**Kick-off: fiber laser cutting machine for 1,500 x 3,000 mm sheet**

Small fabricators of ducting, cabinets and guards still send their laser work out. They lease through dealers, run one operator a shift and have no maintenance staff. We plan 300 machines a year at a works cost of no more than €25,000 each. The laser source, chiller and extraction blower stand apart and are not in that sum. The machine works in the buyer's own screened laser area, on an ordinary shop floor.

What it must do:

- Cut anywhere on the sheet, with 150 mm of height movement, carrying a tool of up to 5 kg.
- Travel at 80 m/min along both sides of the sheet and 30 m/min in height, accelerate at 0.8 g and repeat to 0.03 mm.
- Carry 12.4 kN of plate. Light sheets are loaded by hand, at no more than 850 mm above the floor.
- Run two shifts in metal dust at 5 to 40 °C. One person must be able to take out slag and scrap without lifting gear.
- Work within 5.0 x 3.5 m while cutting, operator's station included, under an extraction main at 2.1 m. The aisles around it are free for loading and cleaning.
- Weigh less than 3,000 kg, for a hired fork truck.

What it must connect to:

- A QBH fiber, least bend radius 200 mm where it flexes and 150 mm where it lies still.
- A 200 mm extraction hose at up to 3 kPa suction.
- Nitrogen at 20 bar.
- 380 V three-phase with neutral, 8 kW.

EN 60204-1 and ISO 11553-1 apply.

We have sheet and tube cutting, press brakes, welding, milling, turning and paint lines. Our suppliers cover iron and light-metal castings, forgings, extrusions, mouldings, gears, plating and electronics.

---

## What moves: the sheet or the head

| Layout | At the brief's limits | Verdict |
|---|---|---|
| Sheet moves under a fixed bridge | A 3 m sheet moving 3 m needs 6 m of floor; plate alone takes 1,260 kg x 7.85 m/s² = 9.9 kN | Too long |
| Second table for loading | Two 3 m tables in line exceed 5 m; side by side, a 2.26 m bed and a 1.5 m table exceed 3.5 m | Too large |
| Gantry over one fixed table | About 295 kg moves, rotors included: 2.3 kN | Chosen |

The nozzle hangs 309 mm ahead of the beam's centre, so the bed must run on behind the cutting field to carry the gantry. The electrical cabinet goes into that space, under a hatch. The machine then ships wired, in one piece.

## A bed under 3,000 kg

Each side is a truss: a 150 x 150 x 10 tube above a 150 x 100 x 8 tube, joined by posts. The four girders weigh about 600 kg. Grey iron has about half the stiffness of steel, so cast girders would need double walls. That adds some 500 kg and takes the machine to about 3,190 kg. Welded stock tube also needs no large pattern.

Six M20 levelling bolts replace a foundation. On average each carries (2,690 + 1,260) x 9.81 / 6 = 6.5 kN, or 1.0 MPa under a 90 mm pad.

The plate lies on 58 toothed slats in four combs, which rest on four cross members. All 12.4 kN at the middle of one member gives about 37 MPa.

## A light beam with thick seats

A steel tube of the beam's 195 x 160 section with 8 mm walls weighs 92 kg before its rail pads are welded on. A thinner tube could match the stiffness, but it would still need those pads to hold the rail threads. Cast A356 puts 16 to 23 mm behind the rails and weighs about 55 kg before ribs and seats. Three hundred beams a year pay for a sand pattern; a metal die of this length would be hard to recover. About 57 kg of carriage and tool at mid-span bends the beam by FL³/48EI = 0.04 mm, neglecting its rear windows.

## Forces and speeds

A 32 mm ball screw 3.5 m long whips at roughly 500 rpm, yet with 40 mm lead it would have to turn at 2,000. Linear motors would reach the speed but not the cost. So Y and X use racks, with the same 5:1 gearbox and a pinion that moves 200 mm a turn. Y has a motor on each side, and each homes on its own switch to square the gantry.

| Axis | Moved, with rotors | Needed at 0.8 g | Rated / peak | Speed |
|---|---|---|---|---|
| Y | 295 kg | 2.3 kN | 2.1 / 6.4 kN | 2,000 rpm / 5 x 200 mm = 80 m/min |
| X | 77 kg | 0.6 kN | 0.7 / 2.1 kN | 80 m/min |
| Z | 35 kg | 0.4 kN with weight | 0.7 / 2.2 kN | 3,000 rpm x 10 mm = 30 m/min |

Y exceeds its rated force only while it accelerates. Peak torque at a Y pinion is 3,200 N x 0.032 m = 102 N m; the gearbox takes 160. Tilting the gantry, about 250 kg without its rotors, loads an end block by 250 x 7.85 x 0.418 / (2 x 0.43) = 0.95 kN, against a rating of 26.5 kN.

Z uses a 16 x 10 ball screw. Its brake holds 1.3 x 2π / 0.01 = 817 N; the slide with a 5 kg tool weighs about 118 N.

Unbraked, with a 5 kg tool, the gantry brings 295 x 1.33² / 2 = 261 J to the two Y buffers at an end. With the carriage at one side, the nearer buffer gets about 150 J. One of 40 x 60 mm takes only 130 J; the same shape in 50 x 75 takes 130 x 1.25³ = 254 J, and is rated 250. Stopping 150 J in half its length means 4 kN on average. Even four times that at the peak bends the 50 x 50 mm stop with only 16,000 x 48 / 20,830 = 37 MPa.

## Slag and smoke below 850 mm

Hopper walls slope at 48°. One hopper for the whole length, with a mouth of about 1 m, would be 1.2 m deep. Three hoppers need only 373 mm, so the slat tips lie at 700 mm and the loading balls at 731. Each hopper empties into a cart that rolls out.

One 200 mm hose cannot draw well from the whole table. A central duct therefore has two air-operated dampers in each zone, and only the zone under the head is open. Its two 150 mm ports give 35,300 mm² against 28,400 at the duct's 190 mm outlet. At 3 kPa the duct's 3 mm lid sees about 14 MPa.

## Keeping the fiber at 200 mm

A line hung 0.5 m above the carriage, just under the main, must be about 1.75 m long to reach every corner. In mid-field it would sag 0.6 m below its entry. Three energy chains of radius 200 lead it instead: beside the bed, behind the beam and over the carriage. Motor cables, gas, water and oil travel with it. Gas, water and fiber stay out of the cabinet and cross the bed in a trough.

## Stopping, and keeping dust out

Four emergency stops and a hatch switch open one safety relay. It drops two contactors in series and opens the source's interlock. The door switch of the buyer's screen is in series with the emergency stops; wired to the source alone, it would stop the beam but not the gantry. Its four cores run in the source's interlock cable to a terminal box, which isn't in the model yet and must be added. Until the installer wires the switch there, the relay stays open. The main switch locks. Pleated covers protect rails and racks; the cabinet has filtered fans and sealed cable entries.

## Pieces and processes

| Pieces | Material | Process | What it asks of the shape |
|---|---|---|---|
| Girders, posts, members | S235 tube | Sawn, welded | Vents where welding closes a tube |
| Rail pads | S235 flat | Welded, then milled | Shoulders for rail and rack in one set-up |
| Hoppers, duct, hatch | S235 sheet | Laser, brake | 3 mm, simple folds |
| Slats, combs | S235, bare | Laser | Loose or screwed, for renewal |
| Covers, housings | Mostly DC01, 2 mm | Laser, brake, powder | Three panels on each side, to fit the oven |
| Beam, feet | A356 | Sand cast, milled | Draft, cored hollows, raised seats |
| Saddles, carriage, Z plates | 6061-T6 | Milled | Dowels where position matters |

Rails, racks, gearboxes, servos, chains, cutting head and switchgear are bought.

## Building and servicing

1. Weld the bed completely, relieve it by vibration, mill the pads, paint and level.
2. Fit dampers, combs and the wired electrical plate.
3. Fit Y rails and racks, saddles with feet, Y drives, then the beam and the Y chain.
4. Fit the X axis, carriage and Z unit.
5. Fit console, covers and the other two chains; plug in the fiber with the head level.
6. Fit slats and carts last.

One side of each gantry housing comes off alone to set the backlash. The play that remains is measured on each axis and entered in the control. The X and Z motors lift out through a lid. Pumped oil reaches the racks, Y blocks and upper X blocks; the other blocks and the ball nut are greased by hand.

## Check against the brief

| Target | Verdict |
|---|---|
| 1,500 x 3,000 x 150 mm | Met: X, Y and Z travel exactly that |
| 80 and 30 m/min | Met at rated motor speed |
| 0.8 g | Met in force; cut quality to be tested |
| 0.03 mm | To be tested, and likely missed when an axis reverses. The gearbox's 3 arcmin alone is 0.028 mm at the pinion, and the rack is drawn with 0.1 of play. The control makes up for both at each reversal, as measured on each axis |
| 5 kg tool | Met: with it, Z needs 0.4 of its rated 0.7 kN |
| 12.4 kN plate | To be tested. By calculation slats, combs and cross members hold it. The inner combs are 30 mm high over a cross member and carry about 1.7 N/mm, slats included. At 6 mm thick they would have almost no margin: 1.7 x 1,090² / 10 / 900 mm³ = 224 MPa against 235. At 10 mm it is 224 x 6 / 10 = 134 MPa. All four combs are alike, for some 40 kg more |
| 850 mm loading height | Met, 731 |
| Dust, 40 °C, two shifts | To be tested. From 5 to 40 °C the aluminium beam grows 1,810 x 35 x 0.0000095 = 0.6 mm more between the Y rails than the steel bed; the load on their blocks has to be worked out |
| Slag removal by one person | Three carts roll out by hand; the push for a full one to be tested |
| 5.0 x 3.5 m, 2.1 m high | Met while cutting by the machine alone: 4.41 x 3.06 m, 1.88 m. The operator has 0.8 m in front of the keyboard. Still open with the light barrier and guards, which have 0.44 m of width left. Carts roll out up to 1.8 m to the left and 1.1 m to the front |
| 3,000 kg | Met by estimate, 2,690; to be weighed. Its middle lies 1.13 m from the truck's fork face: the truck's capacity there and the forks' places are still to be settled |
| Fiber radii | Drawn at 200 and 150, but not yet held there. On a chain's inner bars the fiber would bend at 200 - 16 + 4.5 = 188.5 mm. The chains need shelves that keep it on their middle line, or a larger radius; the still bends need clips |
| 200 mm hose, 3 kPa | Hose fits; duct with its openings to be tested |
| Nitrogen, 20 bar | Unions take 30; whole line to be tested |
| 8 kW | Met at rated load: 4.4 kW of motors and 0.24 kW of control |
| Standards | To be assessed. The console stands beside an open beam, and the gantry can also be reached from the front, the right and the rear; shields and guards there must be designed before release |
| €25,000 | Not costed. Served by the stock-tube bed, racks, shared gearboxes and sand castings |

Weak spots, of which I accept only the first:

- The Y chain passes 6 mm below the level of a striker's underside.
- At the left limit the X chain stands about 245 mm beyond the bed. It can strike someone in the loading aisle, so safety there is missed. A light barrier along that side, and across both ends of the gap behind it, must stop the gantry; its distance has to be worked out within the 3.5 m.

## A gantry not yet safe to walk up to

The model that follows still lacks the light barrier, the shields and guards, the door switch's terminal box and the means to hold the fiber to its radii. These hold up its release. The play holds up only the promise of 0.03 mm.

design.py (build123d, millimetres) builds the pieces and their assembly, and ends with product, the parts list, where each made piece names the folder of its shop programs. Its other words: bodies: what moves as one, the first standing still; joins: how the copies of a body hold; joints: a tree, each at 0 in the pose drawn; stops: copies that meet at the end of a range; loops: pins that close a linkage; couples: gears, screws, belts and cables; cables: drawn only; order: each copy with the way it comes from, and how far; show: about six seconds of the product at work; slings: cloth or cord fast to two bodies; carries: the load of its use; yearly: how many are made in a year; spec: the ratings, loads, sizes and flows of such a product; drives: what moves each axis; tools: tool points with their payload. Part 1 of 6:

FILE: design.py
"""Open single-table fiber laser sheet cutter, 1500 x 3000, with a cast aluminium gantry.

x runs along the beam, y from the rear face to the operator's end, z up from the floor.
"""

import math
from functools import cache

from build123d import *


# ---------------------------------------------------------------- sizes

# Covers of the bed
WIDTH, LENGTH, TABLE_Z, HEM_Z = 2260, 4400, 700, 140
SHEET, HEAVY_SHEET, LONG_BEND = 2, 3, 3
COVER_DEEP, COVER_LIP, COVER_WASHER = 120, 45, (5.3, 15, 1.2)
BAND_HIGH, BAND_TOP = 95, 32
SKIRT_X, SKIRT_LONG, SKIRT_HIGH, SKIRT_FLANGE, SKIRT_GAP = 1122, 1380, 500, 18, 1  # three panels a side fit the powder oven
FAN_PITCH, FAN_Z, FAN, FAN_DEEP, FAN_HOLES, FAN_BORE = 575, 395, 120, 38, 105, 115
FAN_DUCT, AIR_WAY, DUCT_SEAL, FILTER, FILTER_MAT = 200, 180, (6, 4), 114, 4  # the seal is given free and squeezed
NICHE_X, NICHE_Z, NICHE_WIDE, NICHE_HIGH, NICHE_DEEP = 933, 380, 294, 360, 112
HATCH_WIDE, HATCH_REAR, HATCH_FRONT, HATCH_RIM, HATCH_OPEN = 1712, 165, 857, 20, 105
HINGE_XS, HINGE_Y, HINGE_R, HINGE_LEAF = (-670, -170, 170, 670), 858.5, 6, 4
LATCH_X, LATCH_Y, CAM_Z, SILL_Z = 400, 215, 663, 676
CAM_REACH, KEEPER = 41.5, (60, 16, 12)  # the cam bites 10 under its keeper and clears the wall by 5
STRUT_X, STRUT_TOP, STRUT_FOOT, STRUT_LONG, STRUT_STROKE, BALL_RISE = 797, (728.5, 676), (445, 435), 585, 250, 11  # gas springs of the hatch
HATCH_LUG, STRUT_PAD, SWITCH_LUG, HATCH_SWITCH = (200, 40, 8), (150, 40, 40), (30, 50, 12), (-560, 200)

# Welded bed; tubes are (wide, high, wall)
END_PLATE = 8
BED_REAR, BED_FRONT = COVER_DEEP + END_PLATE, LENGTH - COVER_DEEP - END_PLATE
GIRDER_X, BED_LOW, BED_TOP = 935, 125, 600
TOP_GIRDER, BOTTOM_GIRDER, POST = (150, 150, 10), (150, 100, 8), (100, 100, 6)
CROSS_MEMBER, OUTRIGGER, STANCHION = (100, 150, 8), (40, 30, 3), (20, 40)
LATCH_RAIL, DECK_RAIL, FRONT_RAIL = (40, 100, 3), (60, 100, 5), (100, 100, 5)
INSIDE_X, OUTSIDE_X = GIRDER_X - TOP_GIRDER[0] / 2, GIRDER_X + TOP_GIRDER[0] / 2
TRUSS_LOW, TRUSS_TOP = BED_LOW + BOTTOM_GIRDER[1], BED_TOP - TOP_GIRDER[1]
DECK_X = INSIDE_X - 2
LEG_YS = (230, 1950, 3830)
POST_YS = sorted((*LEG_YS, 700, 1330, 2580, 3200, 4200))
FLOOR_YS = (230, 700)
ZONE = 1090
CROSS_YS = [910 + ZONE * k for k in range(4)]
ZONE_YS = [y + ZONE / 2 for y in CROSS_YS[:3]]
BULKHEAD, REAR_WALL, REAR_WALL_Y = 10, 6, 162
FOOT_Z, FOOT_PLATE, JACK_X, PAD_FLOOR = 30, 20, 1050, 15
LEVELLING_PAD = (90, 22, 12, 50, 20.5)  # across, high, rim, top, seat
OUTRIGGER_TOP, STANCHION_LOW, STANCHION_SPAN = 180, 146, 1000
SKIRT_YS = [LENGTH / 2 + (SKIRT_LONG + SKIRT_GAP) * k for k in (-1, 0, 1)]
STANCHION_YS = [y + s * STANCHION_SPAN / 2 for y in SKIRT_YS for s in (-1, 1)]
STANCHION_X = SKIRT_X - SHEET - STANCHION[0] / 2

# Table
TABLE_REAR, TABLE_FRONT, TABLE_X = 922, 4168, 28
SLATS, SLAT_Y, SLAT_PITCH, SLAT_HIGH = 58, 965, 55, 70
TEETH, TOOTH_PITCH, TOOTH_HIGH, TOOTH_TIP = 51, 32, 22, 2
COMB_PITCH, COMB, COMB_LOW, COMB_TOP, COMB_SLOT, COMB_LUG = 510, 10, 560, 665, 3.4, (12, 25, 50)  # the outer combs lie beside the cutting field
SHIELD_SLOPE, SHIELD_SKIRT = 30, 35
BALL_X, BALL_Y, BALL_PITCH, FRONT_BALL_XS = -828, 965, 450, (-750, -250, 250, 750)

# Hoppers, fume duct and carts
HOPPER_TOP, HOPPER_KNEE, HOPPER_SLOPE, HOPPER_MOUTH, HOPPER_GAP, DUCT_GAP = 550, 500, 48, (1040, 310), 0.5, 3
DUCT_X, DUCT_LOW, DUCT_TOP, DUCT_REAR, DUCT_LIP = 120, 206, 443, 780, 28
DUCT_FRONT = CROSS_YS[-1] + BULKHEAD / 2
PIPE, PIPE_Y, PIPE_Z, PIPE_LONG = 200, 900, 328, 1050
DAMPER_Y, DAMPER_Z, DAMPER_PORT, DAMPER_DISC, DAMPER_LIFT, CYLINDER_X, ROD_THREAD = 65, 320, 150, 170, 50, 34, (24, 44)
DAMPER_SEAT, DAMPER_OPENING, DAMPER_SCREWS = (300, 200), (252, 178), (280, 140)
OPEN_ZONE = 2  # the zone under the head
CART_LONG, CART_WIDE, CART_LOW, CART_HIGH, WHEEL, WHEEL_X, WHEEL_Y = 1250, 500, 18, 95, 80, 520, 190
CART_GUIDE, CART_PLAY, CART_HOODS, CART_HANDLE = 35, 5, (1630, 890), (490, 150, 35)

# Cabinet and service entries
TUB_X, TUB_FRONT, TUB_TOP, TUB_LIP = 850, 758, 693, 25
ENTRY_Z, ENTRY_PITCH, WINDOW, ENTRY_FRAME = 320, 18, (126, 90), (170, 120, 14)
# Inserts of the right and the left cable entry, by (column, row)
ENTRY_HOLES = {
    1: {**{(u, v): d for u in (-2.5, -1.5, -0.5, 0.5) for v, d in ((-1, 8), (1, 5))},
        (-0.5, 0): 4, (0.5, 0): 5, (1.5, 1): 4, (2.5, 1): 5, (2.5, -1): 5, (-2.5, 2): 4, (-0.5, 2): 8, (0.5, 2): 5},
    -1: {(2.5, 2): 12, (1.5, 1): 4, (-2.5, 0): 5, (-2.5, -1): 4, (-1.5, -1): 6, (-0.5, -1): 7, (0.5, 0): 5, (1.5, 0): 5, (2.5, 0): 4},
}
PANEL_X, PANEL_Z, WIREWAY_Y, DUCTED_Z, LANE, ROW_A, ROW_B = 760, 247, 455, 270, 9, 335, 585
BOARD, BOARD_HOLES, BOARD_X, STANDOFF, RELAY_PITCH, TERMINAL_Y, INPUTS_X = (170, 90, 1.6), (160, 80), 30, 10, 18, 38, 10
# Gas, water and the fiber stay outside the cabinet: they enter the open bay behind the left skirt, and cross the bed in a trough
SERVICE_X, SERVICE_Z, SERVICE_TOP, SERVICE_SHELF, SERVICE_YS = 1064, 180, 598, 102, (345, 460, 1020, 1296)
MAINS_Y, FIBER_Y, UNION_YS, SWITCH_GLANDS = 375, 775, (1025, 1055, 1160, 1220, 1275), 50
SERVICE_UNITS = {"Main switch": ((100, 150, 95), (400, 500)), "Gas manifold": ((180, 60, 95), (1160, 340)), "Damper valve block": ((90, 100, 60), (1200, 500))}
HOSE_Z, TROUGH_Z, TROUGH = 436, 455, (1200, 95, 40)
SPLIT_GLAND, GLAND_INSERTS, GROMMET, OIL_HOLE = 63, {9: (0, 0), 4: (-16, 0), 6: (0, -16), 7: (0, 16)}, 30, (1045, 270)
EARTH = (-800, REAR_WALL_Y + REAR_WALL, 340)
# Bought cabinet units: (wide, long, high) and their places
UNITS = {
    "Breaker": ((54, 80, 75), [(-690, ROW_A)]),
    "Control breaker": ((36, 80, 75), [(-88, ROW_A)]),
    "Contactor": ((45, 80, 90), [(-610, ROW_A), (-550, ROW_A)]),
    "Safety relay": ((45, 100, 115), [(-480, ROW_A)]),
    "Power supply": ((64, 120, 115), [(-400, ROW_A)]),
    "Terminal strip": ((200, 50, 45), [(-220, ROW_A)]),
    "Height controller": ((130, 100, 40), [(260, ROW_A)]),
    "Computer": ((230, 125, 70), [(520, ROW_A)]),
    "Drive breaker": ((36, 80, 75), [(-340, ROW_B), (-300, ROW_B), (-260, ROW_B)]),
    "Z drive breaker": ((36, 80, 75), [(-220, ROW_B)]),
    "Servo drive": ((85, 150, 180), [(160, ROW_B), (290, ROW_B), (420, ROW_B)]),
    "Z servo drive": ((60, 150, 155), [(540, ROW_B)]),
}
LUG, LUG_THICK = 16, 4
# Top-hat rails to EN 60715: length, middle, screws, and the units that clip on
HAT, HAT_HOOK = (35, 27, 7.5, 1), 0.6
HAT_RAILS = {
    "Switchgear rail": (670, (-396, ROW_A), 4, ("Breaker", "Control breaker", "Contactor", "Safety relay", "Power supply", "Terminal strip")),
    "Breaker rail": (200, (-280, ROW_B), 2, ("Drive breaker", "Z drive breaker")),
}
CLIPPED = {unit: rail for rail, (*_, units) in HAT_RAILS.items() for unit in units}

BEAM_Y, CARRIAGE_X, NOZZLE_Z = 3225, 600, 800
Y_RANGE, X_RANGE, Z_RANGE = [-2470, 530], [-750 - CARRIAGE_X, 750 - CARRIAGE_X], [-108, 42]
# From the end of a range to its limit switch, and to its buffer. With its rotors the gantry brings 260 J and brakes in 41, the carriage 66 J in 31, the slide 4 J in 2
TRIP, OVERRUN = 2, dict(Y=45, X=8, Z=5)  # the X buffers end their stroke before the carriage box reaches a housing
BUFFER = dict(Y=(50, 75, 8, 16), X=(40, 40, 8, 16), Z=(20, 15, 6, 10))  # across, long, stud, its length; they take that energy unbraked
STRIKER, X_STRIKER, STRIKER_SCREWS = (50, 32, 32), (50, 32, 40), 32
PIN, PIN_LONG, PIN_TIGHT, PIN_SLIP = 8, 20, 7.98, 8.02  # dowels, and their reamed holes

# Profile rails to ISO 12090-1
RAIL_PITCH = 60
GUIDE_25 = dict(wide=23, high=22, waist=16.6, hole=7, head=11, sink=9, top=40, gap=5.5, block=(48, 84, 58), holes=(35, 35), thread=6, deep=8)
GUIDE_20 = dict(wide=20, high=17.5, waist=14.6, hole=6, head=9.5, sink=8.5, top=30, gap=4.6, block=(44, 77.5, 50.5), holes=(32, 36), thread=5, deep=6)

# Rack drive, alike on Y and X: offsets from the rail's middle, heights over the rail's seat
MODULE, PINION_TEETH, LEAD, FACE, BACKLASH = 2, 30, 200, 26, 0.1
PITCH_R = LEAD / math.tau
HELIX = math.acos(MODULE * PINION_TEETH / (2 * PITCH_R))
PRESSURE = math.atan(math.tan(math.radians(20)) / math.cos(HELIX))
RACK, RACK_BACK, RACK_SEAT, RACK_HOLE, RACK_PITCH, RACK_SINK = 24, 35, 8, 8, 125, 7
SHOULDER, RACK_SHOULDER, SEAT_EDGE = 4, (8, 6), 53
PINION_OFF = RACK_BACK + RACK - MODULE + PITCH_R
PLATE, DRIVE_PLATE, DRIVE_SLOTS, PINION_ROOM = 20, (110, 170, 12), (70, 146), 82  # the screws stand clear of the motor's flange
DRIVE_HIGH = GUIDE_25["top"] + PLATE + DRIVE_PLATE[2]
PINION_MID = RACK_SEAT + RACK / 2 - DRIVE_HIGH
GEARBOX_LONG, GEARBOX_PILOT, GEARBOX_CIRCLE, SHAFT, KEY, SHAFT_SHOULDER = 120, 80, 100, 22, 6, -25
SERVO_130 = dict(side=130, flange=12, pilot=(110, 5), circle=145, hole=9, shaft=(22, 55))
SERVO_60 = dict(side=60, flange=7, pilot=(50, 3), circle=70, hole=5.5, shaft=(14, 30))
Y_SERVO_LONG, X_SERVO_LONG, Z_SERVO_LONG = 192, 167, 130
JACK_BLOCK, JACK_OFF, HUB_SCREW = (16, 50, 16), 69, (15.5, 4, 95)
SWITCH_DOWN, SWITCH_THREAD, SWITCH_GAP = 55, 20, 2

# Y axis
RAIL_X, RAIL_Z, Y_MID, Y_RAIL_LONG, Y_RACK_LONG = 905, 622, 2150, 3700, 3375
Y_RACK_MID = Y_MID - 1.5 * RACK_PITCH
PAD, PAD_LONG = (90, 40), 1875  # two lengths a side, as the longest mill takes 2440
CLAMP, CLAMP_SINK, CLAMP_DRAW, CLAMP_ANGLE, CLAMP_HOLE, CLAMP_PITCH = (14, 10, 20), 6, 1.5, 30, 7.5, 180
SADDLE_X, SADDLE_WIDE, SADDLE_LONG = 980, 224, 530
Y_BLOCKS, Y_BLOCK_PITCH = 3, 215  # on each rail; the middle one carries the saddle at the heel of the gantry's foot
SADDLE_Y, SADDLE_Z = BEAM_Y - 105, RAIL_Z + GUIDE_25["top"]
Y_DRIVE_Y, Y_SWITCH_YS, DOG = BEAM_Y - 280, (BEAM_Y - 175, BEAM_Y - 135), (12, 90, 25)
DOG_XS = (972, 989)  # rear and front limit run on two tracks, so that each dog trips only its own switch
BELLOWS_WIDE, BELLOWS_LEG, Y_PLEATS, X_PLEATS = 232, 50, (78, 23), (34, 26)  # pleats: how many, and the width of a flank
SADDLE_REAR, SADDLE_FRONT = SADDLE_Y - SADDLE_LONG / 2 - HEAVY_SHEET, SADDLE_Y + SADDLE_LONG / 2 + HEAVY_SHEET
Y_STOP, Y_BUFFER_X, Y_BUFFER_Z, Y_STRIKER_X = (50, 50, 70), 992, 648, 992
CHAIN_ARM, CHAIN_ARM_Y = (60, 5), BEAM_Y - 80
SADDLE_CABLE_WAY, CABLE_WAY_AHEAD = (150, 76), 10  # the fiber is still in its bend where it passes the saddle

# Beam and feet
BEAM_HALF, BEAM_Z, BEAM_HIGH, BEAM_REAR, BEAM_FRONT = 1075, 1040, 160, -95, 100
BEAM_WINDOWS, BEAM_WINDOW_HIGH = ((440, 200), (1000, 90)), 44
BEAM_ROOM, BEAM_RIBS, RIB, DRAFT = (-82, 84, -68, 62), (-720, -240, 240, 720), (10, 20), 2
SEAT_HALF, SEAT_HIGH, SOLE, SOLE_X, ACCESS, BEAM_GRIP = 932, 5, 5, 930, 22, 15
FOOT_X, FOOT_BASE, FOOT_TOP, FOOT_BOLTS, FOOT_ROOM = 1005, (148, 170), (134, 156), (100, 120), ((112, 84), (64, 132))
FOOT_PIN = (37, 69)
BEAM_TOP = BEAM_Z + BEAM_HIGH / 2
FOOT_HIGH = BEAM_Z - BEAM_HIGH / 2 - SOLE - SADDLE_Z - PLATE

# Gantry housings
HOUSING_X, HOUSING_WIDE, HOUSING_LOW, HOUSING_HALF = 1009, 208, 712, 270
HOOD_Z, CROWN_Z, CROWN_X, CHEEK_Z, VENT_Z, VENT_R = 1090, 1205, 989, 950, 870, 52

# X axis; y from the beam's middle
TOP_RAIL_Y, FRONT_RAIL_Z, X_RAIL_LONG, X_RACK_LONG, X_BLOCK_SPAN = -50, 990, 1860, 1750, 140
X_SEAT_Z = BEAM_TOP + SEAT_HIGH
DECK_Z, DECK_REAR, BASE_Y = X_SEAT_Z + GUIDE_25["top"], -125, BEAM_FRONT + GUIDE_25["top"]
X_SWITCH_X, X_SWITCH_Y, X_DOG, X_STOP, X_BUFFER_Y, X_BUFFER_Z, X_STRIKER_X = 97, 85, (100, 16, 8), (32, 56, 42), 40, BEAM_TOP + 23, 62
X_STOP_SINK = 10  # the carriage plate passes over the heads of the stop's screws
X_BELLOWS_WIDE, X_BELLOWS_TOP, X_BELLOWS_LEGS = 258, 1200, (70, 235)

# Carriage box; y from the beam's middle
BOX_X, BOX_REAR, BOX_FRONT, BOX_TOP, BOX_LOW, BOX_STEP, NOSE_Y, NOSE_DEEP = 113, -210, 375, 1510, 900, 127, 425, 70
BOX_LID, BOX_OPENING, BOX_LID_Y, CLEAT, BOX_CABLE_WAY, HOOD_CABLE_WAY = (216, 334), (190, 284), 105, (20, 20, 16), (64, 36), (180, 62)

# Z unit; y from the Z base's back
BASE_X, BASE_THICK, BASE_LOW, BASE_TOP, CHANNEL_X, CHANNEL_FLOOR = 98, 50, 915, 1280, 44, 23
Z_RAIL_X, Z_RAIL_MID, Z_RAIL_LONG, Z_BLOCK_ZS = 70, (BASE_LOW + BASE_TOP) / 2, 360, (1085, 1175)
Z_SHOULDER, Z_STOP, Z_STOP_AT = 3.5, 16, (34, 62)
SCREW_Y, SEAT_X, SEAT_LOW, SEAT_TALL, NUT_D, NUT_CIRCLE = 53, 41, 1103, 55, 28, 38
Z_STOP_LONG = SEAT_LOW + Z_RANGE[0] - OVERRUN["Z"] - BUFFER["Z"][1] - BASE_LOW
TOP_PLATE, BOTTOM_PLATE, BRACKET_HIGH, BRACKET_FOOT, SPIGOT, SPIGOT_PLAY, COUPLING_ROOM = 22, 15, 68, 12, 3, 0.04, 36
FIXED_BEARING, SUPPORT_BEARING, COUPLING_SCREWS = (12, 28, 16), (10, 26, 8), ((10.5, 3, 6), (10.5, 3, 29))
SHIM, SUPPORT_FLOAT = 0.5, 0.5  # the shim is chosen to clamp the fixed bearing; the screw's foot floats so far each way
SUPPORT_SEAT = 25.98  # 26 N7, a press fit in aluminium
SLIDE_Y, SLIDE_LOW, SLIDE_TOP, ADAPTER = BASE_THICK + GUIDE_20["top"], 930, 1215, (120, 110, 25)
HEAD_LONG, HEAD_HOLES, HEAD_MOUNT, HEAD_AXIS, HEAD_DOWEL, DOWEL_SEAT = 346, (88, 42), 170, 44, 34.5, 5.98
BAYONET_DOWN, BAYONET_TURN, LOCK_THREAD = 26, 30, (34, 328, 340)  # QBH socket
DOWEL_LONG = 30  # both pins bottom on the slide, so they cannot walk back out of the head
OPTIC_Y = BEAM_Y + BASE_Y + SLIDE_Y + PLATE + ADAPTER[2] + HEAD_AXIS

FIBER_BEND, FIBER_FLEX = 150, 200  # the fiber's least radius where it lies still, and where it flexes
CHAIN_WIDE, CHAIN_HIGH, CHAIN_CHEEK, CHAIN_PITCH, TONGUE = 72, 42, 8, 50, 40
Y_CHAIN, Y_CHAIN_X, Y_BEND_Y = (FIBER_FLEX, 1335, 335), 1055, 3580
X_CHAIN, X_CHAIN_Y, X_BEND_X = (FIBER_FLEX, 250, 920, 40), BEAM_Y - 160, -480  # at the left limit the loop stands 245 beyond the bed, inside the screened area
Z_CHAIN, Z_BEND_Z = (FIBER_FLEX, 85, 240), 1640
Y_BEND_Z = OUTRIGGER_TOP + SHEET + CHAIN_HIGH / 2 + Y_CHAIN[0]
X_BEND_Z = HOOD_Z + SHEET + CHAIN_HIGH / 2 + X_CHAIN[0]
X_ENTRY_Z = X_BEND_Z + X_CHAIN[0] - X_CHAIN[3]  # the upper run falls to a pivoting end link under the roof of the carriage box
TRAY_LEFT, TRAY_HALF, TRAY_WIDE, CONDUIT_X, CONDUIT_TOP = -1190, 1110, 104, -185, 1160

# Console
CONSOLE_X, CONSOLE_Y, CONSOLE_TUBE, ARM_Z, DESK_Z, DESK = 1410, 3985, (70, 70, 3), 93, 985, (190, 180, 100)
CONSOLE_PAD, CONSOLE_FLANGE, BACK_PLATE, BACK_TOP, MONITOR, MONITOR_Z, SHELF = 12, 12, 4, 1405, (545, 325), 1335, (460, 190, 22)
CONSOLE_PAD_Z, CONSOLE_SCREWS = OUTRIGGER_TOP - 37, (110, 40)  # pad and flange lie under the Y chain's tray, and a driver passes the arm
CONSOLE_FLOOR, DESK_BEHIND, BUTTON_AT, HOOD_STOP, REAR_STOP = 6, 55, (45, 23), (1050, 880), (60, 620)

# Screws: pitch, clearance hole, counterbore
THREAD = {3: (0.5, 3.4, 6.5), 4: (0.7, 4.5, 8), 5: (0.8, 5.5, 10), 6: (1, 6.6, 11), 8: (1.25, 9, 15), 10: (1.5, 11, 18), 20: (2.5, 22, 33)}
CAP_HEAD = {3: (5.5, 2.5), 4: (7, 3), 5: (8.5, 4), 6: (10, 5), 8: (13, 6), 10: (16, 8)}
BUTTON_HEAD = {3: (5.7, 2), 4: (7.6, 2.5), 5: (9.5, 3), 6: (10.5, 4)}
HEXAGON = {6: (10, 4), 8: (13, 5.3), 10: (16, 6.4), 20: (30, 12.5)}
CLINCH = {4: (5.4, 7.9), 5: (6.4, 8.7)}  # shank and body of a self-clinching nut
CAP, BUTTON, BOLT = "ISO4762", "ISO7380", "ISO4017"

# ---------------------------------------------------------------- where each copy stands

UP, DOWN, RIGHT, LEFT, AHEAD, BACK = (0, 0, 1), (0, 0, -1), (1, 0, 0), (-1, 0, 0), (0, 1, 0), (0, -1, 0)
SIDES = (1, -1)
OUT = {1: RIGHT, -1: LEFT}
AT, SCREWS, CLINCHED, PINS = {}, {}, {}, []


def at(x, y, z, way=UP, x_dir=None):
    """A place whose own z points that way."""
    return Location(Plane((x, y, z), x_dir or (AHEAD if way in (RIGHT, LEFT) else RIGHT), way))


def row(count, pitch):
    return [(k - (count - 1) / 2) * pitch for k in range(count)]


def corners(dx, dy):
    return [(x, y) for x in row(2, dx) for y in row(2, dy)]


def on_circle(d):
    return corners(d / math.sqrt(2), d / math.sqrt(2))


def on(name, points, z, way=UP):
    """Places at these points of each copy of a piece."""
    return [place * at(x, y, z, way) for place in AT[name] for x, y in points]


def screws(name, standard, d, length, places):
    SCREWS[name], AT[name] = (standard, d, length), places


def pins(name, places):
    """Dowels across a joint: each is pressed in behind its place, and slips into the piece ahead."""
    PINS.append(name)
    AT[name] = [place * Pos(0, 0, -PIN_LONG / 2) for place in places]


def clinch(piece, d, sheet, *fixings):
    """Self-clinching nuts behind a sheet: each fixing is its screws, and what they pass on their way."""
    CLINCHED[f"{piece} nut"] = d
    AT[f"{piece} nut"] = [seat * at(0, 0, -grip - sheet, DOWN) for seats, grip in fixings for seat in seats]


def rail_holes(length):
    return [(0, y) for y in row(round(length / RAIL_PITCH), RAIL_PITCH)]


def rack_holes(length):
    return [(MODULE + RACK_HOLE - RACK, y) for y in row(length // RACK_PITCH, RACK_PITCH)]


def chain_ends(radius, fixed, moving, drop=0):
    """Where a chain's fixed and moving end links begin, from the centre of its bend."""
    return (fixed, -radius), (moving, radius - drop)


def chain_slope(radius, *runs):
    """The angle at which the moving run falls from the bend to its end link."""
    x, y = chain_ends(radius, *runs)[1]
    return math.asin(radius / math.hypot(x, y)) - math.atan2(y, x)


# Bed
AT["Top girder"] = [at(s * GIRDER_X, BED_REAR, (TRUSS_TOP + BED_TOP) / 2, AHEAD) for s in SIDES]
AT["Bottom girder"] = [at(s * GIRDER_X, BED_REAR, (BED_LOW + TRUSS_LOW) / 2, AHEAD) for s in SIDES]
AT["Post"] = [at(s * GIRDER_X, y, TRUSS_LOW) for s in SIDES for y in POST_YS]
AT["Leg"] = [at(s * GIRDER_X, y, FOOT_Z + FOOT_PLATE) for s in SIDES for y in LEG_YS]
AT["Foot plate"] = [at(s * JACK_X, y, FOOT_Z, UP, OUT[s]) for s in SIDES for y in LEG_YS]
AT["Levelling pad"] = on("Foot plate", [(0, 0)], -FOOT_Z)
AT["Levelling nut"] = on("Foot plate", [(0, 0)], FOOT_PLATE)
screws("Levelling bolt", BOLT, 20, 70, on("Levelling pad", [(0, 0)], PAD_FLOOR + 70))
AT["Cross member"] = [at(-INSIDE_X, y, (TRUSS_TOP + BED_TOP) / 2, RIGHT) for y in CROSS_YS]
AT["Floor member"] = [at(-INSIDE_X, y, (BED_LOW + TRUSS_LOW) / 2, RIGHT) for y in FLOOR_YS]
AT["Bulkhead"] = [at(0, y, BED_LOW) for y in CROSS_YS[1:]]
AT["Rear wall"] = [at(0, REAR_WALL_Y + REAR_WALL / 2, BED_LOW)]
AT["End plate"] = [at(s * INSIDE_X, y, HEM_Z, UP, OUT[s]) for s in SIDES for y in (BED_REAR - END_PLATE / 2, BED_FRONT + END_PLATE / 2)]
AT["Outrigger"] = [at(s * OUTSIDE_X, y, OUTRIGGER_TOP - OUTRIGGER[1] / 2, OUT[s]) for s in SIDES for y in STANCHION_YS]
AT["Stanchion"] = [at(s * STANCHION_X, y, STANCHION_LOW, UP, OUT[s]) for s in SIDES for y in STANCHION_YS]
AT["Latch rail"] = [at(-DECK_X, REAR_WALL_Y - LATCH_RAIL[0] / 2, (BED_TOP + TABLE_Z) / 2, RIGHT)]
AT["Hinge rail"] = [at(-DECK_X, TABLE_REAR - 2 - DECK_RAIL[0] / 2, (BED_TOP + TABLE_Z) / 2, RIGHT)]
AT["Front bar"] = [at(-DECK_X, TABLE_FRONT + 2 + FRONT_RAIL[0] / 2, (BED_TOP + TABLE_Z) / 2, RIGHT)]
AT["Ledge"] = [at(BALL_X, TABLE_REAR, (BED_TOP + TABLE_Z) / 2, AHEAD)]
AT["Spark guard"] = [at(DECK_X - 5, TABLE_REAR, (BED_TOP + TABLE_Z) / 2, AHEAD)]

# Table
AT["Comb"] = [at(x, TABLE_REAR, BED_TOP) for x in row(4, COMB_PITCH)]
AT["Comb lug"] = [at(x + s * (COMB + COMB_LUG[0]) / 2, y, BED_TOP, UP, OUT[s]) for x, s in zip(row(4, COMB_PITCH), (-1, -1, 1, 1)) for y in (TABLE_REAR + 18, TABLE_FRONT - 18)]
screws("Comb screw", CAP, 8, 20, on("Comb lug", [(-COMB - COMB_LUG[0] / 2, 0)], 35, LEFT))
AT["Member shield"] = [at(x, y, BED_TOP) for y in CROSS_YS[1:3] for x in row(3, COMB_PITCH)]
AT["Slat"] = [at(TABLE_X, SLAT_Y + SLAT_PITCH * k, TABLE_Z - SLAT_HIGH) for k in range(SLATS)]
AT["Ball transfer"] = [*[at(BALL_X, BALL_Y + BALL_PITCH * k, TABLE_Z, UP, AHEAD) for k in range(7)], *[at(x, TABLE_FRONT + 52, TABLE_Z) for x in FRONT_BALL_XS]]
screws("Ball transfer screw", BUTTON, 5, 10, on("Ball transfer", [(-28, 0), (28, 0)], SHEET))

# Hoppers, duct, dampers, carts
AT["Hopper end"] = [at(0, y - s * (ZONE - CROSS_MEMBER[0]) / 2, HOPPER_KNEE, UP, OUT[s]) for y in ZONE_YS for s in SIDES]
AT["Hopper side"] = [at(s * INSIDE_X, y, HOPPER_KNEE, UP, (0, s, 0)) for y in ZONE_YS for s in SIDES]
AT["Right duct half"] = AT["Left duct half"] = [at(0, DUCT_REAR, DUCT_LOW)]
AT["Duct lid"] = [at(0, (DUCT_REAR + DUCT_FRONT) / 2, DUCT_TOP)]
AT["Duct cap"] = [at(0, DUCT_REAR, DUCT_LOW, BACK)]
AT["Duct flange"] = [at(0, DUCT_FRONT + HEAVY_SHEET, DUCT_LOW, BACK)]
AT["Fume pipe"] = [at(-DUCT_X, PIPE_Y, PIPE_Z, LEFT)]
AT["Ridge shield"] = [at(0, y, DUCT_TOP + HEAVY_SHEET) for y in ZONE_YS]
screws("Duct flange screw", BUTTON, 6, 12, on("Duct flange", [(s * (DUCT_X + 28), z) for s in SIDES for z in (30, 205)], 0, DOWN))
AT["Damper cylinder"] = AT["Damper strap"] = [at(s * CYLINDER_X, y + s * DAMPER_Y, DAMPER_Z, OUT[s], (0, s, 0)) for y in ZONE_YS for s in SIDES]
AT["Damper seat"] = on("Damper strap", [(0, 0)], DUCT_X - CYLINDER_X)
screws("Damper screw", BUTTON, 5, 10, on("Damper seat", corners(*DAMPER_SCREWS), HEAVY_SHEET))
AT["Cylinder nut"] = on("Damper cylinder", [(0, 0)], HEAVY_SHEET)
AT["Damper rod"] = [place * Pos(0, 0, 0 if k // 2 == OPEN_ZONE else DAMPER_LIFT) for k, place in enumerate(AT["Damper cylinder"])]
AT["Damper disc"] = on("Damper rod", [(0, 0)], DUCT_X - HEAVY_SHEET - CYLINDER_X - DAMPER_LIFT)
AT["Damper back nut"] = on("Damper disc", [(0, 0)], -4)
AT["Damper lock nut"] = on("Damper disc", [(0, 0)], HEAVY_SHEET)
AT["Scrap cart"] = [at(0, y, CART_LOW) for y in ZONE_YS]
AT["Cart handle"] = [*[at(-(CART_LONG + CART_HANDLE[0]) / 2, y, CART_LOW + CART_HIGH - 8, DOWN, LEFT) for y in ZONE_YS[:2]],
                     at(0, ZONE_YS[2] + (CART_WIDE + CART_HANDLE[0]) / 2, CART_LOW + CART_HIGH - 8, DOWN, AHEAD)]
AT["Cart hood"] = [at((CART_LONG - CART_HOODS[0]) / 2 + HEAVY_SHEET, y, BED_LOW, DOWN) for y in ZONE_YS[:2]]
AT["Front cart hood"] = [at(0, ZONE_YS[2] + (CART_HOODS[1] - CART_WIDE) / 2 - HEAVY_SHEET, BED_LOW, DOWN, BACK)]
AT["Cart wheel"] = [*[at(x, y + s * CART_WIDE / 2, WHEEL / 2, (0, s, 0)) for y in ZONE_YS[:2] for s in SIDES for x in (-WHEEL_X, WHEEL_X)],
                    *[at(s * CART_LONG / 2, ZONE_YS[2] + y, WHEEL / 2, OUT[s]) for s in SIDES for y in (-WHEEL_Y, WHEEL_Y)]]  # the front cart rolls out between the legs
AT["Cart wheel nut"] = on("Cart wheel", [(0, 0)], -SHEET, DOWN)

# Cabinet
AT["Cabinet tub"] = [at(0, REAR_WALL_Y + REAR_WALL, TRUSS_LOW)]
AT["Cabinet wall"] = [at(0, TUB_FRONT, TRUSS_LOW)]
AT["Cabinet seal"] = [at(0, TUB_FRONT, TUB_TOP)]
AT["Sill seal"] = [at(0, REAR_WALL_Y + REAR_WALL / 2, SILL_Z)]
AT["Right cable entry"], AT["Left cable entry"] = ([at(s * (TUB_X - SHEET), WIREWAY_Y, ENTRY_Z + ENTRY_PITCH / 2, OUT[-s])] for s in SIDES)
screws("Cable entry screw", BUTTON, 5, 20, [seat for side in ("Right", "Left") for seat in on(f"{side} cable entry", corners(ENTRY_FRAME[0] - 20, ENTRY_FRAME[1] - 20), ENTRY_FRAME[2])])
AT["Electrical plate"] = [at(0, sum(FLOOR_YS) / 2, PANEL_Z)]
screws("Electrical plate screw", BUTTON, 6, 12, [at(x, y, TRUSS_LOW + 2 * SHEET) for x in row(3, 700) for y in FLOOR_YS])
for unit, (size, points) in UNITS.items():
    AT[unit] = [at(x, y, PANEL_Z) for x, y in points]
AT["Wireway"] = [at(0, WIREWAY_Y, PANEL_Z)]
for rail, (_, middle, *_) in HAT_RAILS.items():
    AT[rail] = [at(*middle, PANEL_Z)]
screws("Hat rail screw", BUTTON, 4, 8, [seat for rail, (long, _, count, _) in HAT_RAILS.items() for seat in on(rail, [(x, 0) for x in row(count, (long - 40) / (count - 1))], HAT[3])])
screws("Unit screw", BUTTON, 4, 10, [seat for unit, (size, _) in UNITS.items() if unit not in CLIPPED for seat in on(unit, [(0, y) for y in row(2, size[1] + LUG)], LUG_THICK)])
screws("Wireway screw", BUTTON, 4, 10, on("Wireway", [(x, 0) for x in row(3, 600)], SHEET))
AT["Earth lug"] = [at(*EARTH, AHEAD), at(1000, SADDLE_Y + 5, SADDLE_Z + PLATE)]  # bed and gantry
screws("Earth screw", BUTTON, 6, 12, on("Earth lug", [(0, 0)], 1))
AT["Earth stud"] = [at(-700, 700, TABLE_Z, DOWN), at(-150, 540, PANEL_Z - SHEET)]  # hatch and electrical plate
AT["Earth lug"] += [stud * Pos(0, 0, t) for stud, t in zip(AT["Earth stud"], (HEAVY_SHEET, SHEET))]
AT["Earth nut"] = on("Earth lug", [(0, 0)], 1)[2:]
AT["Relay board"] = [at(BOARD_X, ROW_A, PANEL_Z + STANDOFF)]
BOARD_POSTS = [*corners(*BOARD_HOLES), (0, 27), *[(INPUTS_X + x, -BOARD_HOLES[1] / 2) for x in row(2, 60)]]
AT["Board standoff"] = on("Relay board", BOARD_POSTS, -STANDOFF - SHEET)
screws("Board screw", BUTTON, 3, 6, on("Relay board", BOARD_POSTS, BOARD[2]))

# Hatch
AT["Hatch"] = [at(0, (HATCH_REAR + HATCH_FRONT) / 2, TABLE_Z, DOWN)]
AT["Hinge fixed leaf"] = AT["Hinge moving leaf"] = [at(x, HINGE_Y, TABLE_Z + HINGE_R) for x in HINGE_XS]
screws("Hinge rail screw", BUTTON, 5, 10, on("Hinge fixed leaf", [(-18, 21), (18, 21)], HINGE_LEAF - HINGE_R))
screws("Hinge hatch screw", BUTTON, 5, 10, on("Hinge moving leaf", [(-18, -21), (18, -21)], HINGE_LEAF - HINGE_R))
AT["Latch barrel"] = AT["Latch handle"] = [at(s * LATCH_X, LATCH_Y, TABLE_Z) for s in SIDES]
AT["Latch nut"] = on("Latch barrel", [(0, 0)], -HEAVY_SHEET, DOWN)
AT["Latch keeper"] = [at(s * LATCH_X, REAR_WALL_Y + REAR_WALL + KEEPER[1] / 2, CAM_Z) for s in SIDES]
AT["Latch cam"] = on("Latch barrel", [(0, 0)], CAM_Z - TABLE_Z)
screws("Latch screw", BUTTON, 5, 10, on("Latch cam", [(0, 0)], -4, DOWN))
STRUT_WAY = Vector(0, *STRUT_TOP) - Vector(0, *STRUT_FOOT)
AT["Gas spring tube"] = AT["Gas spring tube stud"] = [at(s * STRUT_X, *STRUT_TOP, OUT[-s], tuple(-STRUT_WAY)) for s in SIDES]
AT["Gas spring rod"] = AT["Gas spring rod stud"] = [at(s * STRUT_X, *STRUT_FOOT, OUT[-s], tuple(STRUT_WAY)) for s in SIDES]
AT["Hatch lug"] = [at(s * (STRUT_X + BALL_RISE + HATCH_LUG[2] / 2), TUB_FRONT - 13 - HATCH_LUG[0] / 2, TABLE_Z - HEAVY_SHEET - HATCH_LUG[1] / 2, RIGHT) for s in SIDES]
AT["Strut pad"] = [at(s * (TUB_X - SHEET), *STRUT_FOOT, OUT[-s]) for s in SIDES]
AT["Hatch switch"] = [at(*HATCH_SWITCH, TABLE_Z - HEAVY_SHEET - SWITCH_GAP - SWITCH_DOWN, DOWN)]
AT["Switch lug"] = [at(HATCH_SWITCH[0], REAR_WALL_Y + REAR_WALL + SWITCH_LUG[1] / 2, AT["Hatch switch"][0].position.Z)]

# Covers of the bed
AT["Rear cover"] = [at(0, 0, (HEM_Z + TABLE_Z) / 2, AHEAD, LEFT)]
AT["Front cover"] = [at(0, LENGTH, (HEM_Z + TABLE_Z) / 2, BACK)]
AT["End cover washer"] = [at(s * (WIDTH / 2 - 35), y, z, way) for y, way in ((BED_REAR, AHEAD), (BED_FRONT, BACK)) for s in SIDES for z in (270, 570)]
screws("End cover screw", BUTTON, 5, 16, on("End cover washer", [(0, 0)], COVER_WASHER[2]))
AT["Niche"] = [at(NICHE_X, NICHE_DEEP + SHEET, NICHE_Z, BACK)]
AT["Oil pump"] = [at(NICHE_X - 5, NICHE_DEEP, NICHE_Z + 15, BACK)]
screws("Oil pump screw", BUTTON, 5, 8, on("Oil pump", [(-55, 72), (55, 72)], HEAVY_SHEET))
AT["Fan guard"] = [at(x, 0, FAN_Z, BACK) for x in row(3, FAN_PITCH)]
AT["Filter mat"], AT["Filter cover"] = on("Fan guard", [(0, 0)], SHEET), on("Fan guard", [(0, 0)], SHEET + FILTER_MAT)
AT["Fan duct"] = [at(x, SHEET, FAN_Z, AHEAD) for x in row(3, FAN_PITCH)]
AT["Fan duct seal"] = [at(x, REAR_WALL_Y, FAN_Z, BACK) for x in row(3, FAN_PITCH)]
AT["Fan"] = AT["Fan rotor"] = [*AT["Fan duct"][:2], at(FAN_PITCH, SHEET + FAN_DEEP, FAN_Z, BACK)]  # two blow in, the one by the drives blows out
screws("Fan screw", BUTTON, 4, 12, on("Fan guard", corners(FAN_HOLES, FAN_HOLES), 4))
skirts = [at(s * SKIRT_X, y, HEM_Z + SKIRT_HIGH / 2, OUT[-s], (0, -s, 0)) for s in SIDES for y in SKIRT_YS]
AT["Service skirt"] = [skirts.pop(3)]
AT["Skirt"] = skirts
screws("Skirt screw", BUTTON, 6, 12, [at(s * SKIRT_X, y, z, OUT[s]) for s in SIDES for y in STANCHION_YS for z in (HEM_Z + 18, HEM_Z + SKIRT_HIGH - 15)])
AT["Band"] = [at(s * WIDTH / 2, LENGTH / 2, TABLE_Z, UP, OUT[s]) for s in SIDES]
screws("Band screw", BUTTON, 6, 12, [at(s * STANCHION_X, y, TABLE_Z, UP, AHEAD) for s in SIDES for y in STANCHION_YS])

# Service bay
SERVICE_FACE = -OUTSIDE_X - HEAVY_SHEET
AT["Service panel"] = [at(-OUTSIDE_X, 0, SERVICE_Z)]
AT["Hose trough"] = [at(0, CROSS_YS[0] - CROSS_MEMBER[0] / 2, TROUGH_Z)]
for name, ys in (("Cable gland", [MAINS_Y]), ("Split gland", [FIBER_Y]), ("Water union", UNION_YS[:2]), ("Gas union", UNION_YS[2:])):
    AT[name] = [at(-SERVICE_X, y, SERVICE_Z, DOWN, AHEAD) for y in ys]
AT["Split gland nut"] = on("Split gland", [(0, 0)], -HEAVY_SHEET, DOWN)
AT["Gland nut"] = on("Cable gland", [(0, 0)], -HEAVY_SHEET, DOWN)
AT["Union nut"] = [at(-SERVICE_X, y, SERVICE_Z + HEAVY_SHEET) for y in UNION_YS]
for unit, (_, point) in SERVICE_UNITS.items():
    AT[unit] = [at(SERVICE_FACE, *point, LEFT, BACK)]
AT["Main switch knob"] = on("Main switch", [(0, 0)], SERVICE_UNITS["Main switch"][0][2])
AT["Service stud"] = [seat for unit, (size, _) in SERVICE_UNITS.items() for seat in on(unit, [(0, y) for y in row(2, size[1] + LUG)], -HEAVY_SHEET)]
AT["Service nut"] = on("Service stud", [(0, 0)], HEAVY_SHEET + LUG_THICK)

# Console
AT["Console pad"] = [at(OUTSIDE_X, CONSOLE_Y, CONSOLE_PAD_Z, RIGHT)]
AT["Console flange"] = on("Console pad", [(0, 0)], CONSOLE_PAD)
screws("Console screw", CAP, 8, 20, on("Console flange", corners(*CONSOLE_SCREWS), CONSOLE_FLANGE))
ARM_X = OUTSIDE_X + CONSOLE_PAD + CONSOLE_FLANGE
AT["Console arm"] = [at(CONSOLE_X, CONSOLE_Y, ARM_Z, LEFT, UP)]
AT["Console post"] = [at(CONSOLE_X, CONSOLE_Y, ARM_Z, UP, LEFT)]
DESK_REAR, SHELF_TOP = CONSOLE_Y - DESK_BEHIND, DESK_Z + DESK[1] + BACK_PLATE
AT["Console floor"] = [at(CONSOLE_X, CONSOLE_Y, DESK_Z - CONSOLE_FLOOR)]
AT["Console box"] = [at(CONSOLE_X, DESK_REAR + DESK[2], DESK_Z + DESK[1] / 2, BACK)]
AT["Console back"] = [at(CONSOLE_X, DESK_REAR, DESK_Z, BACK)]
screws("Console back screw", BUTTON, 5, 10, on("Console box", corners(DESK[0] - 30, DESK[1] - 50), DESK[2] + BACK_PLATE))
AT["Keyboard shelf"] = [at(CONSOLE_X, CONSOLE_Y + SHELF[1] / 2, DESK_Z + DESK[1])]
AT["Keyboard"] = on("Keyboard shelf", [(0, 15)], BACK_PLATE)
AT["Monitor"] = [at(CONSOLE_X, DESK_REAR, MONITOR_Z, AHEAD, LEFT)]
screws("Monitor screw", BUTTON, 4, 12, on("Monitor", corners(100, 100), -BACK_PLATE, DOWN))  # VESA 100
# Emergency stops on the console, on the front of both gantry housings and at the rear of the loading side
AT["Emergency stop button"] = [at(CONSOLE_X - BUTTON_AT[0], CONSOLE_Y + BUTTON_AT[1], SHELF_TOP, UP, AHEAD),
                               *[at(s * HOOD_STOP[0], SADDLE_Y + HOUSING_HALF, HOOD_STOP[1], AHEAD) for s in SIDES], at(-WIDTH / 2, *REAR_STOP, LEFT)]
AT["Start button"] = [at(CONSOLE_X + BUTTON_AT[0], CONSOLE_Y + BUTTON_AT[1], SHELF_TOP, UP, AHEAD)]
AT["Button contacts"] = [place * Pos(0, 0, -t) for place, t in zip(AT["Emergency stop button"] + AT["Start button"], (BACK_PLATE, SHEET, SHEET, SHEET, BACK_PLATE))]
AT["Grommet"] = [at(OIL_HOLE[0], NICHE_DEEP, OIL_HOLE[1], BACK)]
AT["Console grommet"] = [at(CONSOLE_X, DESK_REAR + 28, SHELF_TOP)]

# Y axis
AT["Rail pad"], AT["Mirrored rail pad"] = ([at(s * RAIL_X, Y_MID - k * s * PAD_LONG / 2, RAIL_Z, UP, OUT[s]) for s in SIDES] for k in SIDES)
AT["Y rail"] = [at(s * RAIL_X, Y_MID, RAIL_Z) for s in SIDES]
AT["Y block"] = [at(s * RAIL_X, SADDLE_Y + y, RAIL_Z) for s in SIDES for y in row(Y_BLOCKS, Y_BLOCK_PITCH)]
AT["Y rack"] = [at(s * (RAIL_X + PINION_OFF - PITCH_R), Y_RACK_MID, RAIL_Z + RACK_SEAT, UP, OUT[s]) for s in SIDES]
AT["Rail clamp"] = [at(s * (RAIL_X - GUIDE_25["wide"] / 2 - CLAMP_HOLE), Y_MID + y, RAIL_Z - CLAMP_SINK, UP, OUT[s]) for s in SIDES for y in row(Y_RAIL_LONG // CLAMP_PITCH, CLAMP_PITCH)]
screws("Y rail screw", CAP, 6, 25, on("Y rail", rail_holes(Y_RAIL_LONG), GUIDE_25["high"] - GUIDE_25["sink"]))
screws("Y rack screw", CAP, 6, 30, on("Y rack", rack_holes(Y_RACK_LONG), RACK - RACK_SINK))
screws("Rail clamp screw", CAP, 5, 12, on("Rail clamp", [(0, 0)], CLAMP[1] - 5.5))
Y_STOP_FACES = [(face + end + k * (OVERRUN["Y"] + BUFFER["Y"][1]), -k) for face, end, k in zip((SADDLE_REAR, SADDLE_FRONT), Y_RANGE, (-1, 1))]
AT["Y stop"] = [at(s * (OUTSIDE_X - Y_STOP[0] / 2), y - k * Y_STOP[1] / 2, BED_TOP, UP, OUT[s]) for s in SIDES for y, k in Y_STOP_FACES]  # flush with the girder, clear of the Y chain
AT["Y buffer"] = [at(s * Y_BUFFER_X, y, Y_BUFFER_Z, (0, k, 0)) for s in SIDES for y, k in Y_STOP_FACES]
Y_SWITCHES = ((1, 0), (1, 1), (-1, 0))  # side and end: each motor homes on its own rear switch, which squares the gantry
AT["Y dog"] = [at(s * DOG_XS[end], Y_SWITCH_YS[end] + Y_RANGE[end] - SIDES[end] * (TRIP + DOG[1] / 2), BED_TOP) for s, end in Y_SWITCHES]
AT["Y chain tray"] = [at(Y_CHAIN_X, (STANCHION_YS[1] + STANCHION_YS[-1]) / 2, OUTRIGGER_TOP)]
AT["Y chain"] = [at(Y_CHAIN_X, Y_BEND_Y, Y_BEND_Z, LEFT, BACK)]
AT["Rear bellows"] = [at(s * SADDLE_X, SADDLE_REAR, TABLE_Z, BACK) for s in SIDES]
AT["Front bellows"] = [at(s * SADDLE_X, BED_FRONT, TABLE_Z, BACK) for s in SIDES]
for name, length, ends in (("Bellows bed screw", 10, ((BED_REAR, 1), (BED_FRONT, -1))), ("Bellows saddle screw", 16, ((SADDLE_REAR, -1), (SADDLE_FRONT, 1)))):
    screws(name, BUTTON, 5, length, [at(s * SADDLE_X + x, y + k * SHEET, SADDLE_Z + PLATE / 2, (0, k, 0)) for s in SIDES for y, k in ends for x in row(2, 170)])

# Gantry
AT["Right saddle"], AT["Left saddle"] = ([at(s * SADDLE_X, SADDLE_Y, SADDLE_Z)] for s in SIDES)
screws("Y block screw", CAP, 6, 20, on("Y block", corners(*GUIDE_25["holes"]), GUIDE_25["top"] + 13))
AT["Gantry foot"] = [at(s * FOOT_X, BEAM_Y, SADDLE_Z + PLATE) for s in SIDES]
screws("Foot screw", CAP, 10, 30, on("Gantry foot", corners(*FOOT_BOLTS), -9, DOWN))
for name, s in (("Foot dowel", 1), ("Foot diamond pin", -1)):
    pins(name, [foot * at(s * FOOT_PIN[0], s * FOOT_PIN[1], z, way, (*FOOT_PIN, 0)) for foot in AT["Gantry foot"] for z, way in ((0, DOWN), (FOOT_HIGH, UP))])
AT["Beam"] = [at(0, BEAM_Y, BEAM_Z)]
screws("Beam screw", CAP, 10, 35, on("Gantry foot", corners(*FOOT_BOLTS), FOOT_HIGH + BEAM_GRIP))
AT["Bellows plate"] = [at(s * SADDLE_X, y, SADDLE_Z, UP, OUT[s]) for s in SIDES for y in (SADDLE_REAR + HEAVY_SHEET / 2, SADDLE_FRONT - HEAVY_SHEET / 2)]
AT["Y chain arm"] = [at(Y_CHAIN_X, CHAIN_ARM_Y, SADDLE_Z)]
screws("Chain arm screw", CAP, 6, 20, on("Y chain arm", [(-18, 0), (18, 0)], -CHAIN_ARM[1], DOWN))
AT["Y limit switch"] = [at(s * DOG_XS[end], Y_SWITCH_YS[end], SADDLE_Z + PLATE) for s, end in Y_SWITCHES]
AT["Motor hood"] = [at(s * HOUSING_X, SADDLE_Y, HOUSING_LOW) for s in SIDES]
AT["Right beam hood"], AT["Left beam hood"] = AT["Right cheek"], AT["Left cheek"] = [[place] for place in AT["Motor hood"]]
AT["Housing side"] = [at(s * (HOUSING_X + (HOUSING_WIDE + SHEET) / 2), SADDLE_Y, HOUSING_LOW) for s in SIDES]
CLEAT_IN = SHEET + CLEAT[0] / 2
AT["Housing cleat"] = [at(s * (HOUSING_X + HOUSING_WIDE / 2), SADDLE_Y + y, z, OUT[-s]) for s in SIDES for y, zs in (
    (CLEAT_IN - HOUSING_HALF, (HOUSING_LOW + 50, HOOD_Z - 30)), (HOUSING_HALF - CLEAT_IN, (HOUSING_LOW + 50, CROWN_Z - 30)), (CLEAT_IN, [CROWN_Z - 30])) for z in zs]
screws("Housing side screw", BUTTON, 5, 12, on("Housing cleat", [(0, 0)], -SHEET, DOWN))
AT["Hood wall"] = [at(s * (CROWN_X - SHEET / 2), SADDLE_Y, CROWN_Z) for s in SIDES]
screws("Housing screw", BUTTON, 4, 10, [at(s * (HOUSING_X + x), SADDLE_Y + k * HOUSING_HALF, HOUSING_LOW + 16, (0, k, 0)) for s in SIDES for k in (-1, 1) for x in (-55, 55)])

screws("Cheek screw", BUTTON, 4, 10, [at(s * (HOUSING_X - HOUSING_WIDE / 2 + 14), SADDLE_Y + k * HOUSING_HALF, z, (0, k, 0)) for s in SIDES for k, top in ((-1, HOOD_Z), (1, CHEEK_Z)) for z in (HOUSING_LOW + 50, top - 35)])

# X axis
AT["X rail"] = [at(0, BEAM_Y + TOP_RAIL_Y, X_SEAT_Z, UP, AHEAD), at(0, BEAM_Y + BEAM_FRONT, FRONT_RAIL_Z, AHEAD, UP)]
AT["X block"] = [Pos(CARRIAGE_X + x, 0, 0) * place for place in AT["X rail"] for x in row(2, X_BLOCK_SPAN)]
AT["X rack"] = [AT["X rail"][0] * Pos(PINION_OFF - PITCH_R, 0, RACK_SEAT)]
screws("X rail screw", CAP, 6, 25, on("X rail", rail_holes(X_RAIL_LONG), GUIDE_25["high"] - GUIDE_25["sink"]))
screws("X rack screw", CAP, 6, 30, on("X rack", rack_holes(X_RACK_LONG), RACK - RACK_SINK))
X_END = CARRIAGE_X + X_RANGE[1]
AT["X stop"] = [at(s * (X_END + X_STRIKER_X + X_STRIKER[1] / 2 + OVERRUN["X"] + BUFFER["X"][1] + X_STOP[0] / 2), BEAM_Y + X_BUFFER_Y, BEAM_TOP, UP, OUT[s]) for s in SIDES]
AT["X buffer"] = on("X stop", [(-X_STOP[0] / 2, 0)], X_BUFFER_Z - BEAM_TOP, LEFT)
screws("X stop screw", CAP, 8, 50, on("X stop", [(0, -16), (0, 16)], X_STOP[2] - X_STOP_SINK))
pins("X stop dowel", AT["X stop"])
AT["X dog"] = [at(s * (X_END + TRIP + X_SWITCH_X + X_DOG[0] / 2), BEAM_Y + X_SWITCH_Y, BEAM_TOP, UP, OUT[s]) for s in SIDES]
screws("X dog screw", BUTTON, 5, 20, on("X dog", [(26, 0), (42, 0)], X_DOG[2]))
AT["X chain tray"] = [at(0, X_CHAIN_Y, HOOD_Z)]
AT["Tray bracket"] = [at(x, BEAM_Y + BEAM_REAR, BEAM_TOP) for x in row(2, 560)]
screws("Tray bracket screw", BUTTON, 5, 12, on("Tray bracket", [(-12, 18), (12, 18)], HEAVY_SHEET))
screws("Tray screw", BUTTON, 4, 10, on("X chain tray", corners(2 * HOUSING_X, 82), SHEET))
AT["Cable duct"] = [at((CONDUIT_X + TRAY_HALF + 3) / 2, X_CHAIN_Y, CONDUIT_TOP, DOWN)]
AT["Hood grommet"] = [at(HOUSING_X, X_CHAIN_Y, HOOD_Z + SHEET)]
screws("Cable duct screw", BUTTON, 5, 10, [at(x, X_CHAIN_Y - TRAY_WIDE / 2 - SHEET, HOOD_Z + 18, BACK) for x in (-150, 450, 1050)])
AT["X chain"] = [at(X_BEND_X, X_CHAIN_Y, X_BEND_Z, BACK)]
BOX_LEFT, BOX_RIGHT, WALL_X = CARRIAGE_X - BOX_X - SHEET, CARRIAGE_X + BOX_X + SHEET, CROWN_X - SHEET
AT["Left bellows"], AT["Right bellows"] = ([at(x, BEAM_Y + BEAM_REAR + X_BELLOWS_WIDE / 2, X_BELLOWS_TOP, RIGHT)] for x in (-WALL_X, BOX_RIGHT))
for name, ear, ends in (("Bellows wall screw", 137, ((-WALL_X, 1), (WALL_X, -1))), ("Bellows carriage screw", 170, ((BOX_LEFT, -1), (BOX_RIGHT, 1)))):
    screws(name, BUTTON, 4, 12, [at(x + k * SHEET, BEAM_Y + y, z, OUT[k]) for x, k in ends for y, z in ((-12, DECK_Z + 9), (112, DECK_Z + 9), (ear, 1040))])

# Three rack drives: right Y, left Y, X
AT["Gearbox"] = AT["Gearbox input"] = AT["Drive plate"] = [
    *[at(s * (RAIL_X + PINION_OFF), Y_DRIVE_Y, RAIL_Z + DRIVE_HIGH, UP, OUT[s]) for s in SIDES],
    at(CARRIAGE_X, BEAM_Y + TOP_RAIL_Y + PINION_OFF, X_SEAT_Z + DRIVE_HIGH, UP, AHEAD)]
AT["Pinion"] = AT["Gearbox shaft"] = [place * Rot(0, 0, (rack.inverse() * place).position.Y * 360 / LEAD) for place, rack in zip(AT["Gearbox"], AT["Y rack"] + AT["X rack"])]
AT["Pinion washer"] = on("Pinion", [(0, 0)], PINION_MID - FACE / 2, DOWN)
screws("Pinion screw", BUTTON, 6, 16, on("Pinion washer", [(0, 0)], SHEET))
screws("Gearbox screw", CAP, 6, 16, on("Gearbox", on_circle(GEARBOX_CIRCLE), -5.5, DOWN))
AT["Drive plate washer"] = on("Drive plate", corners(*DRIVE_SLOTS), 0)
screws("Drive plate screw", CAP, 8, 30, on("Drive plate washer", [(0, 0)], SHEET))
screws("Servo screw", CAP, 8, 25, on("Gearbox", on_circle(SERVO_130["circle"]), GEARBOX_LONG + SERVO_130["flange"]))
AT["Y servo"] = AT["Y servo rotor"] = [Location(place.position + (0, 0, GEARBOX_LONG), (0, 0, 90)) for place in AT["Gearbox"][:2]]
AT["X servo"] = AT["X servo rotor"] = [Location(AT["Gearbox"][2].position + (0, 0, GEARBOX_LONG), (0, 0, 180))]
screws("Hub screw", CAP, 5, 12, [place * at(*HUB_SCREW, AHEAD) for place in AT["Gearbox input"]])
AT["Jack block"] = on("Drive plate", [(JACK_OFF, 0)], -DRIVE_PLATE[2])
